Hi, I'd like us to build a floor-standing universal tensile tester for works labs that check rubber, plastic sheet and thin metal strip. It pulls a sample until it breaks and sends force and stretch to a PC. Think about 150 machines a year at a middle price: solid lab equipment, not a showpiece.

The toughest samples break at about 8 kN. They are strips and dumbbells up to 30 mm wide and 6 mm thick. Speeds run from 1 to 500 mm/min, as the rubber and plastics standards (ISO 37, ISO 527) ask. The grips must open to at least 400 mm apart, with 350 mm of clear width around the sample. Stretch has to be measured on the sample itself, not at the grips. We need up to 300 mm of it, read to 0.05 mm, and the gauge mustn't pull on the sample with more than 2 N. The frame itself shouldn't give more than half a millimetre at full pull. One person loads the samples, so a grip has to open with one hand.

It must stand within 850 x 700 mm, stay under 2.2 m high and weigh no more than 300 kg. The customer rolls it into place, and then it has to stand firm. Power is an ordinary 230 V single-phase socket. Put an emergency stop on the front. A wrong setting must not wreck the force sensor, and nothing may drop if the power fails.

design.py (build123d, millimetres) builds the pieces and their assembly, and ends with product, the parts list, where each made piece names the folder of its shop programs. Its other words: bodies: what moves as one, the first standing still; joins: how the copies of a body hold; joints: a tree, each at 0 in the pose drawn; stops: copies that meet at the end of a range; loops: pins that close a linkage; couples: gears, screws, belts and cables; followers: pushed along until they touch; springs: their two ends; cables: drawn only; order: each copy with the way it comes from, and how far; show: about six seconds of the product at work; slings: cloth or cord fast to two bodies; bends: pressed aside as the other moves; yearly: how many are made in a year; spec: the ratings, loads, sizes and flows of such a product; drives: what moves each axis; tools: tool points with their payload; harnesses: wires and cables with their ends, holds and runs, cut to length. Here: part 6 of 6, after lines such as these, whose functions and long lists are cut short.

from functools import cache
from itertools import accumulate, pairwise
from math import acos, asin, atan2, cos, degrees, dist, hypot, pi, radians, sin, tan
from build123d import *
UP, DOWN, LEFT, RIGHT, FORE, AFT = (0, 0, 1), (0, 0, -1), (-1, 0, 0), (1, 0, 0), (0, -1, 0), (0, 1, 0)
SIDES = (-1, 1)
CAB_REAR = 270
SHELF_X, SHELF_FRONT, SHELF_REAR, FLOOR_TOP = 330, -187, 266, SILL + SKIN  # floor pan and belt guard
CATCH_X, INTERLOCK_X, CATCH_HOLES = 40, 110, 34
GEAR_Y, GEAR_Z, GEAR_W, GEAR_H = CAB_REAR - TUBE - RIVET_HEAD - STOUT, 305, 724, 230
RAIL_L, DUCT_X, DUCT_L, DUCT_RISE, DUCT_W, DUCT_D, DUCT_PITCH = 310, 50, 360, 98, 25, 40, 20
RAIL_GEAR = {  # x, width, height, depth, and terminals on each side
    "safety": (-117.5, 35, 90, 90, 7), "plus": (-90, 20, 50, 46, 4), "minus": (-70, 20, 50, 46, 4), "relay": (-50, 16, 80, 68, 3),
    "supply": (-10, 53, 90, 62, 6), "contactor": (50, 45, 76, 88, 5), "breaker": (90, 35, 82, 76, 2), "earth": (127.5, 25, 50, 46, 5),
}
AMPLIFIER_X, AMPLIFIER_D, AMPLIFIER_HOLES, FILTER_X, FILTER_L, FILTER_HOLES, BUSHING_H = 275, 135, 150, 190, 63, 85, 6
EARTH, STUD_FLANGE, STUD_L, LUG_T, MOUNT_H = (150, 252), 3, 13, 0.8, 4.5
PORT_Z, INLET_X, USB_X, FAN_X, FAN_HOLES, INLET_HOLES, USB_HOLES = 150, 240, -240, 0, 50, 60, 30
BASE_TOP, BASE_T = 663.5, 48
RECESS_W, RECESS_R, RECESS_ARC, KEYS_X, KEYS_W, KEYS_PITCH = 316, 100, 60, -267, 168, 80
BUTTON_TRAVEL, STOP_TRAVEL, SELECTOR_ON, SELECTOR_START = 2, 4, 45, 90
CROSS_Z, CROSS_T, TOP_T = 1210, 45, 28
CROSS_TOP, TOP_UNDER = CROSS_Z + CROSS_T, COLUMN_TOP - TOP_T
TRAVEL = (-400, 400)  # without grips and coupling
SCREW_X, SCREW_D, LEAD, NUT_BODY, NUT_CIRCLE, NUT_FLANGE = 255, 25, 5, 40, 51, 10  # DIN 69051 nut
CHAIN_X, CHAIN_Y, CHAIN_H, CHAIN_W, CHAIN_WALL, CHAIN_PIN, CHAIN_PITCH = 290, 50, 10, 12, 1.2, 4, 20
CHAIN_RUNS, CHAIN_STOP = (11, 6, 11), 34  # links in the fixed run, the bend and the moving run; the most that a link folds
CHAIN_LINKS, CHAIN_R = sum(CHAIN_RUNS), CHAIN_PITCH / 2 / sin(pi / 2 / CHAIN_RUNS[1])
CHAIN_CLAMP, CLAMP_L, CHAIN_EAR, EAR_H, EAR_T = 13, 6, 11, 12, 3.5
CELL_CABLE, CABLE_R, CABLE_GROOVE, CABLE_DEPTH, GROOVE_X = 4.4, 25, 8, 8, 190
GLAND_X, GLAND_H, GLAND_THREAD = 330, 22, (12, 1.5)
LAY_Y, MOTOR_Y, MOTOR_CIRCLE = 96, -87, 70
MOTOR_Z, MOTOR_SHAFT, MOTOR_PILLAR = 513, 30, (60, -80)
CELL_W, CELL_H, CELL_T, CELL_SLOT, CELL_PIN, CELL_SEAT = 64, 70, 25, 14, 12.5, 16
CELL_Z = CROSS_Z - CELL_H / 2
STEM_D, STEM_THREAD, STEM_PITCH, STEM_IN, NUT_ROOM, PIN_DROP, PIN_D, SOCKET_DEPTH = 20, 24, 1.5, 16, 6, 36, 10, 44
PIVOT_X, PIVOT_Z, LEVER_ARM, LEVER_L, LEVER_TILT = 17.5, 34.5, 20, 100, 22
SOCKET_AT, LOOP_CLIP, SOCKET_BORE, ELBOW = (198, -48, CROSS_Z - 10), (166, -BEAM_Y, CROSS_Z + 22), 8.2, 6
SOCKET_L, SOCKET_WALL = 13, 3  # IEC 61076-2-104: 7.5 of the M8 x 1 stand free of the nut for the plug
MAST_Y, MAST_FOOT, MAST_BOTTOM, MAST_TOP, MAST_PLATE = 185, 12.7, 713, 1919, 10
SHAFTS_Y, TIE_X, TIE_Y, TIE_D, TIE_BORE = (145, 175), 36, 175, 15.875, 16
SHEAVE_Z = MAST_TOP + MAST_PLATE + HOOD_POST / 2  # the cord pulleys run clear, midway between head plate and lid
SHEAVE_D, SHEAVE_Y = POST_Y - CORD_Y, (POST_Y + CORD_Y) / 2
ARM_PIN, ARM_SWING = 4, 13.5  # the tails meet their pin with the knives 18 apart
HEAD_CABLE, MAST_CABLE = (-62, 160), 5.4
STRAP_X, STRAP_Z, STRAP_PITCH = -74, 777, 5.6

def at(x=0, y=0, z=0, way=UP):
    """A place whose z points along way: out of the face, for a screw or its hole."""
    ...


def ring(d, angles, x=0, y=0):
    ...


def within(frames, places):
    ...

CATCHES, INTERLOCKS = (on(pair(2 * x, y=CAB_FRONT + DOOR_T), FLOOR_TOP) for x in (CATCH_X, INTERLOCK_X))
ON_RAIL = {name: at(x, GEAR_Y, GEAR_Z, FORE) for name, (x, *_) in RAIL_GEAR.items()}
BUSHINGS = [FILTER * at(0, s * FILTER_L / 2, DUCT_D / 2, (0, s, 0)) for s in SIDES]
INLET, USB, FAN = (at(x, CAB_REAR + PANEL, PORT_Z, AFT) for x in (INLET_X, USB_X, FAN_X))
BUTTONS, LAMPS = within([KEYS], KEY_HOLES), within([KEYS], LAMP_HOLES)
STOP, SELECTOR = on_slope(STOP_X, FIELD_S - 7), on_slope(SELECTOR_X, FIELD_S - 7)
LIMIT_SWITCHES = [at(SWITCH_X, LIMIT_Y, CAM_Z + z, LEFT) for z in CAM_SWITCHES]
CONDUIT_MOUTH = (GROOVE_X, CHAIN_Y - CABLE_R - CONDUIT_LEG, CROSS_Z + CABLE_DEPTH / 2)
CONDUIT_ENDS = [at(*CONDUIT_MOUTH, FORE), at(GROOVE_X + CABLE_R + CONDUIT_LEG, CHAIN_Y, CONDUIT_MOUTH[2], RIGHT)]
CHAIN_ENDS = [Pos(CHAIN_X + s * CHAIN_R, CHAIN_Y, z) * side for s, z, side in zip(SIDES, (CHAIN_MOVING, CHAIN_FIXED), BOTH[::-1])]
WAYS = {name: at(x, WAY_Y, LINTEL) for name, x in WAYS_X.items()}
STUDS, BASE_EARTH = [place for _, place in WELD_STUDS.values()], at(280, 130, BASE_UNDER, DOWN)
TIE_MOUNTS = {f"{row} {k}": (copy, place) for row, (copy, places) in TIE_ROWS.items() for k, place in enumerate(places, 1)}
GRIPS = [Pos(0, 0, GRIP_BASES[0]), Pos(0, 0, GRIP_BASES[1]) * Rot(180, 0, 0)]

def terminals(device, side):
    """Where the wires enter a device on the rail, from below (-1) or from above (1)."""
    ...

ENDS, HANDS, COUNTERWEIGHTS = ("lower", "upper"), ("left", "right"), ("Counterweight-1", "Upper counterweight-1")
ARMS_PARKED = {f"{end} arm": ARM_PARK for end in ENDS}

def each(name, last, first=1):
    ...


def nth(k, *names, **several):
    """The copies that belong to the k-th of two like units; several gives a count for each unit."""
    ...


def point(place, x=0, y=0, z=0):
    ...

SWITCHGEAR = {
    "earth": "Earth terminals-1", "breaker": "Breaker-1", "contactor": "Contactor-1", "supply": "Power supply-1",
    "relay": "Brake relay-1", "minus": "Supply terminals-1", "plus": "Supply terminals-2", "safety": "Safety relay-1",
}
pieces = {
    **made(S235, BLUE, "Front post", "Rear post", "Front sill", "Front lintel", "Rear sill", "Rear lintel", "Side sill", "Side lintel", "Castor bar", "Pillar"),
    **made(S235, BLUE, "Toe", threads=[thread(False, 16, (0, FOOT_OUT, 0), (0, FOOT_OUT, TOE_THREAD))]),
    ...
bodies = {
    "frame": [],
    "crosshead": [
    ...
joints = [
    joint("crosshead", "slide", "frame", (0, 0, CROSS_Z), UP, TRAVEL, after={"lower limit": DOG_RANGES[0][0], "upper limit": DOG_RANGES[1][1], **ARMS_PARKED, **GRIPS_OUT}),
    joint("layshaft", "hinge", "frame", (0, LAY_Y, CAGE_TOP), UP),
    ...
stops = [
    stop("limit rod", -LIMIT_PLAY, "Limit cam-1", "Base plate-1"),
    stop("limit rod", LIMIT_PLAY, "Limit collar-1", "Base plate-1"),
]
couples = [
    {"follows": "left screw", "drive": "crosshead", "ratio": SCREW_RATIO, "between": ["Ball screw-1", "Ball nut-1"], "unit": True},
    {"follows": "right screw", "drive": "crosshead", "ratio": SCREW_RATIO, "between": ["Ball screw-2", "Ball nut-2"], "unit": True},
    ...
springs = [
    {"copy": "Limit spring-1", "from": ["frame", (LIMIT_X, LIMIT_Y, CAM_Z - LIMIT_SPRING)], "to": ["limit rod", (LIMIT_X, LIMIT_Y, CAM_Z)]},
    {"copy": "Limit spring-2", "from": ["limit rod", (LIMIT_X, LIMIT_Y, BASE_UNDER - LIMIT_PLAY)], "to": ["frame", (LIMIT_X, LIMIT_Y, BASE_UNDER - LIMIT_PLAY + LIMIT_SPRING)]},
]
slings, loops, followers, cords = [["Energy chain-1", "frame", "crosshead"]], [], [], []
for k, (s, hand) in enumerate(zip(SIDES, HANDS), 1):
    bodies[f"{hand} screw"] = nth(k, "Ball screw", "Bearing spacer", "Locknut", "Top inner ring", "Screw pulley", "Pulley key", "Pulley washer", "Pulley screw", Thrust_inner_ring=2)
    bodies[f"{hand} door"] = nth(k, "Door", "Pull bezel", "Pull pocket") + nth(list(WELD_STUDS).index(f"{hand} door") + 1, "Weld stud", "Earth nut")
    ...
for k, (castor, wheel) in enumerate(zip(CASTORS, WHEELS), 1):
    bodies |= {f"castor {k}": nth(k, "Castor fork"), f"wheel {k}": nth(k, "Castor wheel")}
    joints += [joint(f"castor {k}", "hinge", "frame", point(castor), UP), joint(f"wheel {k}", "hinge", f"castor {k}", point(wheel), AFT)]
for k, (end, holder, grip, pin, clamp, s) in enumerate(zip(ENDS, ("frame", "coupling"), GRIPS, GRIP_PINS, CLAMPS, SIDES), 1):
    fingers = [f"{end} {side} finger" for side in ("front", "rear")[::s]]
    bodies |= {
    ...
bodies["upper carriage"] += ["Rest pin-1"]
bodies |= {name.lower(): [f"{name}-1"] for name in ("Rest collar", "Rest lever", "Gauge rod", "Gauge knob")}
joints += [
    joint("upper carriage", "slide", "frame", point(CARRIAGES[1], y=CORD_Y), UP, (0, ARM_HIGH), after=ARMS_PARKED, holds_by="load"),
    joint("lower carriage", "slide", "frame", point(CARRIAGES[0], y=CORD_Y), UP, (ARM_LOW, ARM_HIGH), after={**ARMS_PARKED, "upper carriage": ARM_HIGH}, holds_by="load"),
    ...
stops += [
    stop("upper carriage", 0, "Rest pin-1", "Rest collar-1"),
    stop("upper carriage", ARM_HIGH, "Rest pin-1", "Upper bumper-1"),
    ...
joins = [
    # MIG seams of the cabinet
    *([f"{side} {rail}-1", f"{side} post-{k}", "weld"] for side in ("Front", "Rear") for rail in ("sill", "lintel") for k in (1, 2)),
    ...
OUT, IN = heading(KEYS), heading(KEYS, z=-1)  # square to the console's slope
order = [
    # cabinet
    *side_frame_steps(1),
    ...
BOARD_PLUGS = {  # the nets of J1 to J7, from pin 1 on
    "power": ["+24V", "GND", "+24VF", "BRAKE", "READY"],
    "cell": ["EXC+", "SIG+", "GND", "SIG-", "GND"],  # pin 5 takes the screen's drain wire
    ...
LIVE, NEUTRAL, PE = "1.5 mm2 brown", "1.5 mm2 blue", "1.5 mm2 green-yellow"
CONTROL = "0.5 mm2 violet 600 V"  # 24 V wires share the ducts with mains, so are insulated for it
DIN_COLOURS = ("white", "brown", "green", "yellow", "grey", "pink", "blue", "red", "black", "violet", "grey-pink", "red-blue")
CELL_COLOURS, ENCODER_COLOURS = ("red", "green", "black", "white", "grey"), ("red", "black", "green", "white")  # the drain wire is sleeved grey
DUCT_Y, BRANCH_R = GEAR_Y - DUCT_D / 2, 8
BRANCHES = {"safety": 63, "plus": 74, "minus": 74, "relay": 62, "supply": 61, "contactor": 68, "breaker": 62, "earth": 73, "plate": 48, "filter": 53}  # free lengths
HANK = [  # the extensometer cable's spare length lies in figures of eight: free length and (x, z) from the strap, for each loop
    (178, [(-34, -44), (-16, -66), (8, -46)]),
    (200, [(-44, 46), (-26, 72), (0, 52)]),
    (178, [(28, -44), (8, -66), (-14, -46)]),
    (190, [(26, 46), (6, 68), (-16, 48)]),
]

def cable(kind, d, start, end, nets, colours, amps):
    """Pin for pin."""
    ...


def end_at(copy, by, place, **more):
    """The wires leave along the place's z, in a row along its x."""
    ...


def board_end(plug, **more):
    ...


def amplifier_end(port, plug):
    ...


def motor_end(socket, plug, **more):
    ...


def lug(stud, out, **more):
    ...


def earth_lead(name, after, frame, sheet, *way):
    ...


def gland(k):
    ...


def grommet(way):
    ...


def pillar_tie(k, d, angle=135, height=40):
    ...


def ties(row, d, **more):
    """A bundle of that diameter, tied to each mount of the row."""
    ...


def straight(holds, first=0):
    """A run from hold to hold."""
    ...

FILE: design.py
def ducted(side, name, ends, holds, runs, wires):
    """The harness in the lower (-1) or upper (1) duct: from its trunk a branch goes through a slot to each device."""
    n, z, used = SIDES.index(side) + 1, GEAR_Z + side * DUCT_RISE, {pin for wire in wires for pin in wire[1:3]}
    gear = {"filter": end_at(f"Filter bushing-{n}", "spade 6.3", BUSHINGS[n - 1] * at(z=BUSHING_H), pitch=12)}
    if side < 0:
        gear["plate"] = {"on": "Earth stud-1", "by": "ring M5", "at": (EARTH[0], GEAR_Y, EARTH[1]), "out": DOWN, "row": FORE}
    for device, copy in SWITCHGEAR.items():
        entries = within([ON_RAIL[device]], terminals(device, side))
        pins = {str(k): point(entry) for k, entry in enumerate(entries, 1) if f"{device}.{k}" in used}
        gear[device] = end_at(copy, "ferrule", at(RAIL_GEAR[device][0], *point(entries[0])[1:], (0, 0, side)), pins=pins)
    nearest_slot = {device: DUCT_X + DUCT_PITCH * round((end["at"][0] - DUCT_X) / DUCT_PITCH) for device, end in gear.items()}
    across = dict(sorted(nearest_slot.items(), key=lambda item: item[1]))
    slots = {f"{device} slot": {"at": (x - BRANCH_R, DUCT_Y, z), "along": RIGHT} for device, x in across.items()}
    trunk = {"via": straight(slots), "in": f"Wiring duct-{n}"}
    branches = [{"via": [f"{device} slot", BRANCHES[device], (x, DUCT_Y, z), (x, DUCT_Y, z - side * 0.8 * DUCT_W), device], "dressed": True} for device, x in across.items()]
    return {"name": name, "after": "Rear screw-6", "ends": gear | ends, "holds": slots | holds, "runs": [trunk, *branches, *runs], "wires": wires}


def wrapped(*via):
    return {"via": via, "cover": "spiral"}


def hank_loop(k, length, points):
    return [f"turn {k}", length, *((STRAP_X + x, TIE_Y + 1.5 * STRAP_PITCH * (k - 1.5), STRAP_Z + z) for x, z in points), f"turn {k + 1}"]


CONDUIT_WAY = [(x, y, CONDUIT_MOUTH[2]) for x, y in (*ring(2 * CABLE_R, range(180, 89, -15), GROOVE_X + CABLE_R, CHAIN_Y - CABLE_R), point(CONDUIT_ENDS[1])[:2])]
LOWER_Z, UPPER_Z = (GEAR_Z + s * DUCT_RISE for s in SIDES)
BEHIND = at(z=-36, way=DOWN)  # the terminals of a 22 mm device
harnesses = [
    ducted(
        -1, "Lower harness",
        ends={
            "inlet": end_at("Mains inlet-1", "spade 4.8", INLET * at(z=-30, way=DOWN), pitch=10),
            "frame": lug("frame", FORE),
            "panel": lug("panel", RIGHT),
            "fan": end_at("Fan-1", "lead", at(FAN_X + 30, CAB_REAR - 8, PORT_Z + 15, RIGHT), pitch=2),
            "board": board_end("power"),
            **{hand: end_at(f"Door switch-{k}", "spade 4.8", place * at(0, 44, 10, AFT), pitch=10) for k, (hand, place) in enumerate(zip(HANDS, INTERLOCKS), 1)},
        },
        holds={"fork": {"at": (250, DUCT_Y, 180), "along": UP}, "sill": {"at": (-INTERLOCK_X, -70, FLOOR_TOP + 8), "along": AFT}, **ties("doors", 6.5)},
        runs=[
            ["inlet", 43, "fork"], ["frame", 105, "fork"], ["panel", 110, (200, 235, PORT_Z), "fork"],
            ["fork", 90, (240, DUCT_Y, LOWER_Z), "filter slot"],
            ["fan", 105, (50, 235, 165), (50, DUCT_Y, 185), "contactor slot"],
            ["board", 130, (-175, 180, 240), (-150, DUCT_Y, LOWER_Z), "safety slot"],
            wrapped("right", 130, "doors 1", 135, "sill"), ["left", 70, "sill"], wrapped("sill", 31, "doors 2"),
            wrapped(*straight(ties("doors", 6.5), 1), 130, (-INTERLOCK_X, DUCT_Y, 165), "safety slot"),
        ],
        wires=[
            ["L", "inlet.1", "breaker.1", LIVE, 3], ["N", "inlet.3", "breaker.2", NEUTRAL, 3],
            *(["PE", f"earth.{k}", pin, PE] for k, pin in enumerate(("inlet.2", "frame.1", "panel.1", "plate.1"), 1)),
            ["L2", "filter.1", "contactor.4", LIVE, 3], ["N2", "filter.2", "contactor.5", NEUTRAL, 3],
            ["L2", "contactor.4", "supply.5", LIVE, 0.5], ["N2", "contactor.5", "supply.6", NEUTRAL, 0.5],  # in twin ferrules
            ["+24V", "plus.1", "board.1", CONTROL, 0.3], ["GND", "minus.1", "board.2", CONTROL, 0.3],
            ["+24V", "plus.2", "fan.1", "0.5 mm2 red 600 V", 0.1], ["GND", "minus.2", "fan.2", "0.5 mm2 black 600 V", 0.1],
            ["+24V", "plus.3", "safety.5", CONTROL, 0.3], ["SAFE", "safety.6", "contactor.3", CONTROL, 0.3], ["READY", "safety.7", "board.5", CONTROL, 0.03],
            ["GND", "minus.3", "contactor.1", CONTROL, 0.2], ["GND", "minus.4", "safety.1", CONTROL, 0.1], ["RESET", "contactor.2", "safety.4", CONTROL, 0.03],
            ["+24VF", "board.3", "relay.1", CONTROL, 0.03], ["BRAKE", "board.4", "relay.3", CONTROL, 0.03],
            ["DOOR1", "safety.2", "left.1", CONTROL, 0.03], ["DOOR2", "left.2", "right.1", CONTROL, 0.03], ["DOOR3", "right.2", "safety.3", CONTROL, 0.03],
        ],
    ),
    ducted(
        1, "Upper harness",
        ends={
            "amplifier": amplifier_end("mains", "pluggable 5.08 3"),
            "brake": motor_end("brake", "Mini-Fit 2", after="Guard screw-8"),
            # the console is wired on the bench, before it goes over the rods
            "stop": end_at("Emergency stop-1", "ferrule", STOP * BEHIND, pitch=5, after="Device nut-3"),
            "selector": end_at("Selector switch-1", "ferrule", SELECTOR * BEHIND, pitch=6, after="Device nut-4"),
            "console": lug("console", DOWN, after="Earth nut-4"),
            "base": {"on": "Earth screw-1", "by": "ring M5", "at": point(BASE_EARTH), "out": RIGHT, "row": DOWN},
        },
        holds={
            "fork": {"at": (250, DUCT_Y, UPPER_Z), "along": RIGHT},
            "way": {"at": point(WAYS["safety"], z=20), "along": UP},
            "desk": {"at": (280, -145, 510), "along": UP},
            "pillar": pillar_tie(4, 3),
            **ties("safety", 11), **ties("brake", 6.5), **ties("mains", 6.2),
        },
        runs=[
            ["filter slot", 70, "fork"], ["fork", 95, "mains 1", 125, (265, 62, 385), "amplifier"], wrapped("fork", 110, point(WAYS["safety"], z=-15), "way"),
            ["way", 95, "pillar", 118, "base"],
            wrapped("desk", 105, *straight(ties("safety", 11)), 100, (305, 145, 475), "way"),
            ["desk", 100, "stop"], ["desk", 75, "selector"], ["desk", 90, "console"],
            wrapped("brake", 225, *straight(ties("brake", 6.5)), 120, (-145, DUCT_Y - 5, UPPER_Z + 5), "safety slot"),
        ],
        wires=[
            ["L1", "breaker.1", "filter.1", LIVE, 3], ["N1", "breaker.2", "filter.3", NEUTRAL, 3],
            ["L3", "contactor.4", "amplifier.1", LIVE, 2.5], ["N3", "contactor.5", "amplifier.2", NEUTRAL, 2.5],
            *(["PE", f"earth.{k}", pin, PE] for k, pin in enumerate(("filter.2", "amplifier.3", "console.1", "base.1"), 1)),
            ["+24V", "supply.3", "plus.3", CONTROL, 1], ["GND", "supply.2", "minus.3", CONTROL, 1],
            ["GND>PE", "minus.4", "earth.5", PE],
            ["+24V", "plus.2", "selector.1", CONTROL, 0.1], ["ON", "selector.2", "safety.1", CONTROL, 0.1], ["START", "selector.3", "contactor.2", CONTROL, 0.03],
            *([net, f"safety.{k + 1}", f"stop.{k}", CONTROL, 0.03] for k, net in enumerate(("S11", "S12", "S21", "S22"), 1)),
            ["+24V", "plus.1", "safety.7", CONTROL, 0.2], ["COIL", "safety.6", "contactor.1", CONTROL, 0.2],
            ["ARMED", "contactor.3", "relay.2", CONTROL, 0.3], ["RELEASE", "relay.3", "brake.1", CONTROL, 0.3], ["GND", "brake.2", "minus.2", CONTROL, 0.3],
        ],
    ),
    {
        "name": "Console harness",
        "after": "Console screw-4",
        "ends": {
            **{end: end_at(f"Jog button-{k}", "ferrule", place * BEHIND, pitch=10, after="Device nut-1") for k, (end, place) in enumerate(zip(("down", "up"), BUTTONS), 1)},
            **{end: end_at(f"{end.title()} lamp-1", "solder", place * at(z=-28, way=DOWN), pitch=6, after="Lamp nut-1") for end, place in zip(("fault", "power"), LAMPS)},
            "board": board_end("keys", fitted_in_place=True),
        },
        "holds": {"desk": {"at": (KEYS_X, -128, 525), "along": DOWN}, **ties("keys", 5), "way": grommet("keys")},
        "runs": [
            ["down", 75, "desk"], ["up", 75, "desk"], ["fault", 100, "desk"], ["power", 100, "desk"],
            wrapped("desk", 150, *straight(ties("keys", 5)), 75, point(WAYS["keys"], 0, -12, 22), "way", 115, "board"),
        ],
        "wires": [
            *(["+24VF", a + ".1", b + ".1", "AWG24 red", 0.05] for a, b in pairwise(("board", "down", "up", "power", "fault"))),
            *([net, f"board.{k}", f"{end}.2", f"AWG24 {colour}", 0.02] for k, (net, end, colour) in enumerate(zip(BOARD_PLUGS["keys"][1:], ("down", "up", "fault", "power"), DIN_COLOURS), 2)),
        ],
    },
    {
        "name": "Column cable",
        "after": "Block screw-2",
        "ends": {
            "socket": end_at("Cell socket-1", "lead", at(SOCKET_AT[0] + ELBOW, SOCKET_AT[1] + 12, SOCKET_AT[2], AFT)),
            "board": board_end("cell", fitted_in_place=True),
        },
        "holds": {
            "duct": {"by": "Duct bush-1", "at": point(CONDUIT_ENDS[0], z=-3), "along": AFT},
            **{end: {"by": f"{end.title()} chain end-1", "at": point(place, z=-CHAIN_CLAMP), "along": UP} for end, place in zip(("moving", "fixed"), CHAIN_ENDS)},
            "gland": gland(2),
            "pillar": pillar_tie(4, CELL_CABLE, 205, 50),
            "way": grommet("cell"),
            **ties("trough", CELL_CABLE, after=f"Tie mount-{len(TIE_MOUNTS)}"), **ties("side", CELL_CABLE), **ties("rear", CELL_CABLE),
        },
        "runs": [
            ["socket", 58, "duct"],
            {"via": ["duct", 101, *CONDUIT_WAY, "moving"], "in": "Cable duct-1"},
            {"via": ["moving", round((CHAIN_RUNS[0] + CHAIN_RUNS[2]) * CHAIN_PITCH + pi * CHAIN_R + 2 * CHAIN_CLAMP), "fixed"], "chain": True},
            ["fixed", 82, *straight(ties("trough", CELL_CABLE)), 136, "gland", 110, "pillar", 100, "side 1", 100, *straight(ties("rear", CELL_CABLE))],
            ["rear 5", 130, point(WAYS["cell"], 15, 30, 40), "way", 110, "board"],
        ],
        "cables": [cable("4x0.14 screened robot cable", CELL_CABLE, "socket", "board", BOARD_PLUGS["cell"], CELL_COLOURS, 0.02)],
    },
    {
        "name": "Limit harness",
        "after": "Way grommet-1",
        "ends": {
            **{end: end_at(f"Limit switch-{k}", "solder", place * at(z=-22, way=DOWN), pitch=6) for k, (end, place) in enumerate(zip(ENDS, LIMIT_SWITCHES), 1)},
            "board": board_end("limits", fitted_in_place=True),
        },
        "holds": {
            "fork": {"at": (GLAND_X, -CHAIN_Y, BASE_TOP + 8), "along": DOWN},
            "gland": gland(1),
            "pillar": pillar_tie(3, 4.4),
            **ties("limits", 4.4),
            "way": grommet("limits"),
        },
        "runs": [
            ["lower", 44, "fork"], ["upper", 65, "fork"],
            {"via": ["fork", 67, "gland", 88, "pillar", 148, "limits 1", 120.2, "limits 2", 125, *straight(ties("limits", 4.4), 2)], "cover": "sleeve"},
            {"via": ["limits 6", 90, point(WAYS["limits"], 10, 8, 20), "way", 115, "board"], "cover": "sleeve"},
        ],
        "wires": [[net, f"{ENDS[k // 2]}.{k % 2 + 1}", f"board.{k + 1}", f"AWG24 {DIN_COLOURS[k]}", 0.01] for k, net in enumerate(BOARD_PLUGS["limits"])],
    },
    {
        "name": "Load cell lead",
        "after": "Clip screw-1",
        "ends": {
            "cell": {"on": "Cell gland-1", "by": "lead", "at": (CELL_W / 2 + 8, 0, CELL_Z), "out": RIGHT},
            "plug": {"on": "Cell socket-1", "by": "M8 5", "at": (SOCKET_AT[0] - SOCKET_L, *SOCKET_AT[1:]), "out": LEFT, "row": AFT},
        },
        "holds": {"clip": {"by": "Cable clip-1", "at": point(at(*LOOP_CLIP, FORE), 0, 22, 3.5), "along": LEFT}},
        "runs": [["cell", 236, (116, -40, 1183), (168, -66, 1194), (198, -66, 1224), "clip", 120, (128, -70, 1232), (134, -60, 1200), "plug"]],
        "cables": [cable("4x0.14 screened cable", CELL_CABLE, "cell", "plug", BOARD_PLUGS["cell"], CELL_COLOURS, 0.02)],
    },
    {
        "name": "Extensometer cable",
        "after": "Stay screw-2",
        "ends": {
            **{end: end_at(f"Encoder-{k}", "lead", at(s * 48, SHEAVE_Y - 19, SHEAVE_Z, FORE), pitch=1.5) for k, (end, s) in enumerate(zip(ENDS, SIDES), 1)},
            "jacket": {"by": "strip", "at": (*HEAD_CABLE, MAST_TOP + 20), "along": DOWN},
            "board": board_end("counters", fitted_in_place=True),
        },
        "holds": {
            "grommet": {"by": "Grommet-1", "at": (*HEAD_CABLE, MAST_TOP), "along": DOWN},
            **{f"turn {k}": {"by": "Cable strap-1", "at": (STRAP_X, TIE_Y + STRAP_PITCH * (k - 2), STRAP_Z), "along": (DOWN, UP)[k % 2]} for k in range(5)},
            **ties("tongue", MAST_CABLE), **ties("mast", MAST_CABLE),
            "way": grommet("counters"),
        },
        "runs": [
            ["lower", 50, (-52, 152, SHEAVE_Z + 2), "jacket"],
            ["upper", 150, (30, 140, SHEAVE_Z - 2), (-45, 142, SHEAVE_Z - 2), "jacket"],
            ["jacket", 20, "grommet", 1142.3, (STRAP_X, TIE_Y, CROSS_TOP), "turn 0"],
            *(hank_loop(k, *loop) for k, loop in enumerate(HANK)),
            ["turn 4", 366, (-70, 194, 718), (-32, MAST_Y, 696), (0, MAST_Y, 668), (-20, 198, 588), "tongue 1", 150, "mast 1"],
            ["mast 1", 145, "way", 115, "board"],
        ],
        "wires": [[net, f"{ENDS[k // 4]}.{k % 4 + 1}", f"jacket.{k + 1}", f"AWG26 {ENCODER_COLOURS[k % 4]}", 0.1] for k, net in enumerate(BOARD_PLUGS["counters"])],
        "cables": [cable("8x0.14 twisted-pair cable", MAST_CABLE, "jacket", "board", BOARD_PLUGS["counters"], DIN_COLOURS, 0.1)],
    },
    *({
        "name": name,
        "after": "Guard screw-8",
        "ends": {"motor": motor_end(port, plug), "amplifier": amplifier_end(port, plug)},
        "holds": ties(port, d),
        "runs": [["motor", lengths[0], *straight(ties(port, d)), lengths[1], "amplifier"]],
        "cables": [cable(kind, d, "motor", "amplifier", *cores)],
    } for name, port, lengths, plug, kind, d, *cores in (
        ("Motor cable", "motor", (210, 175), "Mini-Fit 2x2", "4x0.75 screened cable", 7, ("U", "V", "W", "PE"), ("red", "white", "black", "green-yellow"), 2.8),
        ("Motor encoder cable", "encoder", (240, 240), "Micro-Fit 2x2", "4x0.25 screened cable", 5.3, ("E5V", "E0V", "PS+", "PS-"), ENCODER_COLOURS, 0.2),
    )),
    {
        "name": "Control cable",
        "after": "Way grommet-1",
        "ends": {"board": board_end("control"), "amplifier": amplifier_end("control", "D-sub 15")},
        "holds": ties("control", 6.3),
        "runs": [["board", 340, *straight(ties("control", 6.3)), 250, "amplifier"]],
        "cables": [cable("12x0.14 screened twisted-pair cable", 6.3, "board", "amplifier", BOARD_PLUGS["control"], DIN_COLOURS, 0.02)],
    },
    {
        "name": "USB lead",
        "after": "Rear screw-6",
        "ends": {"socket": end_at("USB socket-1", "lead", USB * at(z=-22, way=DOWN)), "board": board_end("usb")},
        "holds": ties("usb", 4),
        "runs": [["socket", 67, "usb 1", 145, (USB_X, 170, 240), "board"]],
        "cables": [cable("USB cable", 4, "socket", "board", BOARD_PLUGS["usb"], ("red", "white", "green", "black"), 0.01)],
    },
    *(earth_lead(f"{hand.title()} door", "Door pivot-4", lug(f"{hand} post", (-s, 0, 0), after=nut), lug(f"{hand} door", UP), 180, (s * 250, -165, 395))
      for s, hand, nut in zip(SIDES, HANDS, each("Earth nut", 3, 2))),
    *(earth_lead(f"{hand.title()} panel", "Door pivot-4", lug(f"{hand} sill", (-s, 0, 0)), lug(f"{hand} panel", FORE), 200, (s * 305, -75, 165)) for s, hand in zip(SIDES, HANDS)),
    earth_lead("Floor pan", "Way grommet-1", lug("low post", FORE), lug("floor", AFT), 100),
    earth_lead("Belt guard", "Way grommet-1", lug("high post", UP), lug("guard", LEFT), 100),
]

PULLED, ARMS_DRAWN = 380, {"lower carriage": 0.28, "upper carriage": 0.72}
HANDLES = {f"{end} {body}": angle for end in ENDS for body, angle in (("lever", 2 * LEVER_TILT), ("front finger", ARM_SWING), ("rear finger", ARM_SWING))}

product = {
    "name": "Floor-standing universal tensile tester, 10 kN",
    "yearly": 150,
    "pieces": pieces,
    "bodies": bodies,
    "joins": joins,
    "joints": joints,
    "stops": stops,
    "loops": loops,
    "couples": couples,
    "followers": followers,
    "springs": springs,
    "slings": slings,
    "bends": [nth(k, "Pin clip", "Grip pin") for k in (1, 2)],
    # 1.27 N m (3.8 at peak) x 30 x 0.92 for the belts, on screws of 5 mm lead at 0.9; 3000 rpm give 500 mm/min
    # The amplifier's running torque is limited to 0.39 N m, or 12 kN. At 11 kN the board's comparators open its limit input for that direction, without the
    # controller; it then stops at peak torque within 0.08 mm, so that a crash at full speed ends at 14.2 kN, under the 15 kN that the cell bears.
    "drives": [{"joint": "crosshead", "by": ["Motor case-1", "Motor shaft-1"], "rated": 39000, "peak": 118000, "speed": 8.33, "brake": True}],
    "tools": [{"on": "Coupling-1", "at": point(GRIPS[1], z=-PIN_DROP), "payload_kg": 1020}],  # the rated pull of 10 kN
    # Supplies: 230 V 3 A from the C14 inlet, through breaker, line filter and contactor to the servo amplifier; 24 V 2.5 A from the
    # power supply; 5 V 0.3 A and the cell's 5 V from the measurement board.
    # Motor, 2.8 A: amplifier, motor cable. Its encoder: amplifier, encoder cable. The amplifier's steps: board, control cable.
    # Brake, 24 V 0.3 A: a contact of the safety relay, the contactor's third pole and the brake relay in series, upper harness.
    # Emergency stop, in two channels (upper harness), and both door switches (lower harness): inputs of the safety relay. Its contacts feed the contactor's coil,
    # the brake and READY, which frees the amplifier's safe torque off and the board's step driver. After a stop or a power cut it stays off until the selector
    # is turned to start and let go; that pulse passes the contactor's mirror contact, so a welded contactor bars the restart.
    # Limit switches, break contacts: limit harness, a transistor each on the board, control cable, the amplifier's limit inputs; the controller only reads them.
    # Jog buttons and lamps: board, console harness. Fan, 24 V 0.1 A: terminals, lower harness.
    # Load cell and its screen: board's bridge input, column cable and cell lead. Extensometer encoders: board's counters, extensometer cable.
    # Earth: from the earth terminals to the 24 V supply's minus, frame, mounting plate, base plate, console and rear panel; from the frame to doors,
    # side panels, floor pan and belt guard, to whose bare zinc the bulkhead is screwed.
    "cables": cords,
    "harnesses": harnesses,
    "order": order,
    "show": [
        {"move": {"selector": SELECTOR_START, **HANDLES}, "seconds": 0.8},
        {"move": {"selector": SELECTOR_ON, **dict.fromkeys(HANDLES, 0)}, "seconds": 0.6},
        {"move": {"crosshead": PULLED, **{arm: round(share * PULLED) for arm, share in ARMS_DRAWN.items()}}, "seconds": 2.6, "steady": True},
        {"move": dict.fromkeys(("crosshead", *ARMS_DRAWN), 0), "seconds": 1.2},
        {"move": {"selector": 0, "left door": 100, "right door": 100, **ARMS_PARKED}, "seconds": 1},
        {"move": {"left door": 0, "right door": 0, "lower arm": 0, "upper arm": 0}, "seconds": 0.6},
    ],
    "spec": {
        "size": [756, 600, 1993],
        "grams": 250000,
        "volts": 230,
        "watts": 600,
        "work": [{"drive": "crosshead", "by": "motor", "out": "crosshead", "travel": TRAVEL[1] - TRAVEL[0], "newtons": 10000, "rated": 39000}],
        # At 10 kN and the drawn height the frame gives 0.25 mm, or 40 kN/mm: crosshead 0.124, base plate 0.049, screws 0.039, nuts and bearings 0.037.
        # The grip bodies are stressed most in the floor of the jaw pocket, over the lever's slot.
        "loads": [
            {"on": "Coupling-1", "newtons": 10000, "way": DOWN, "at": point(GRIPS[1], z=-PIN_DROP)},
            {"on": "Lower adapter-1", "newtons": 10000, "way": UP, "at": point(GRIPS[0], z=-PIN_DROP)},
        ],
        "mates": [
            ["Motor plate-1", "servo 60 input", (0, MOTOR_Y, MOTOR_Z), DOWN],
            ["Crosshead-1", "nut housing 25", (SCREW_X, 0, CROSS_Z), DOWN],
            ["Console-1", "22 hole", point(STOP), OUT],
        ],
    },
}
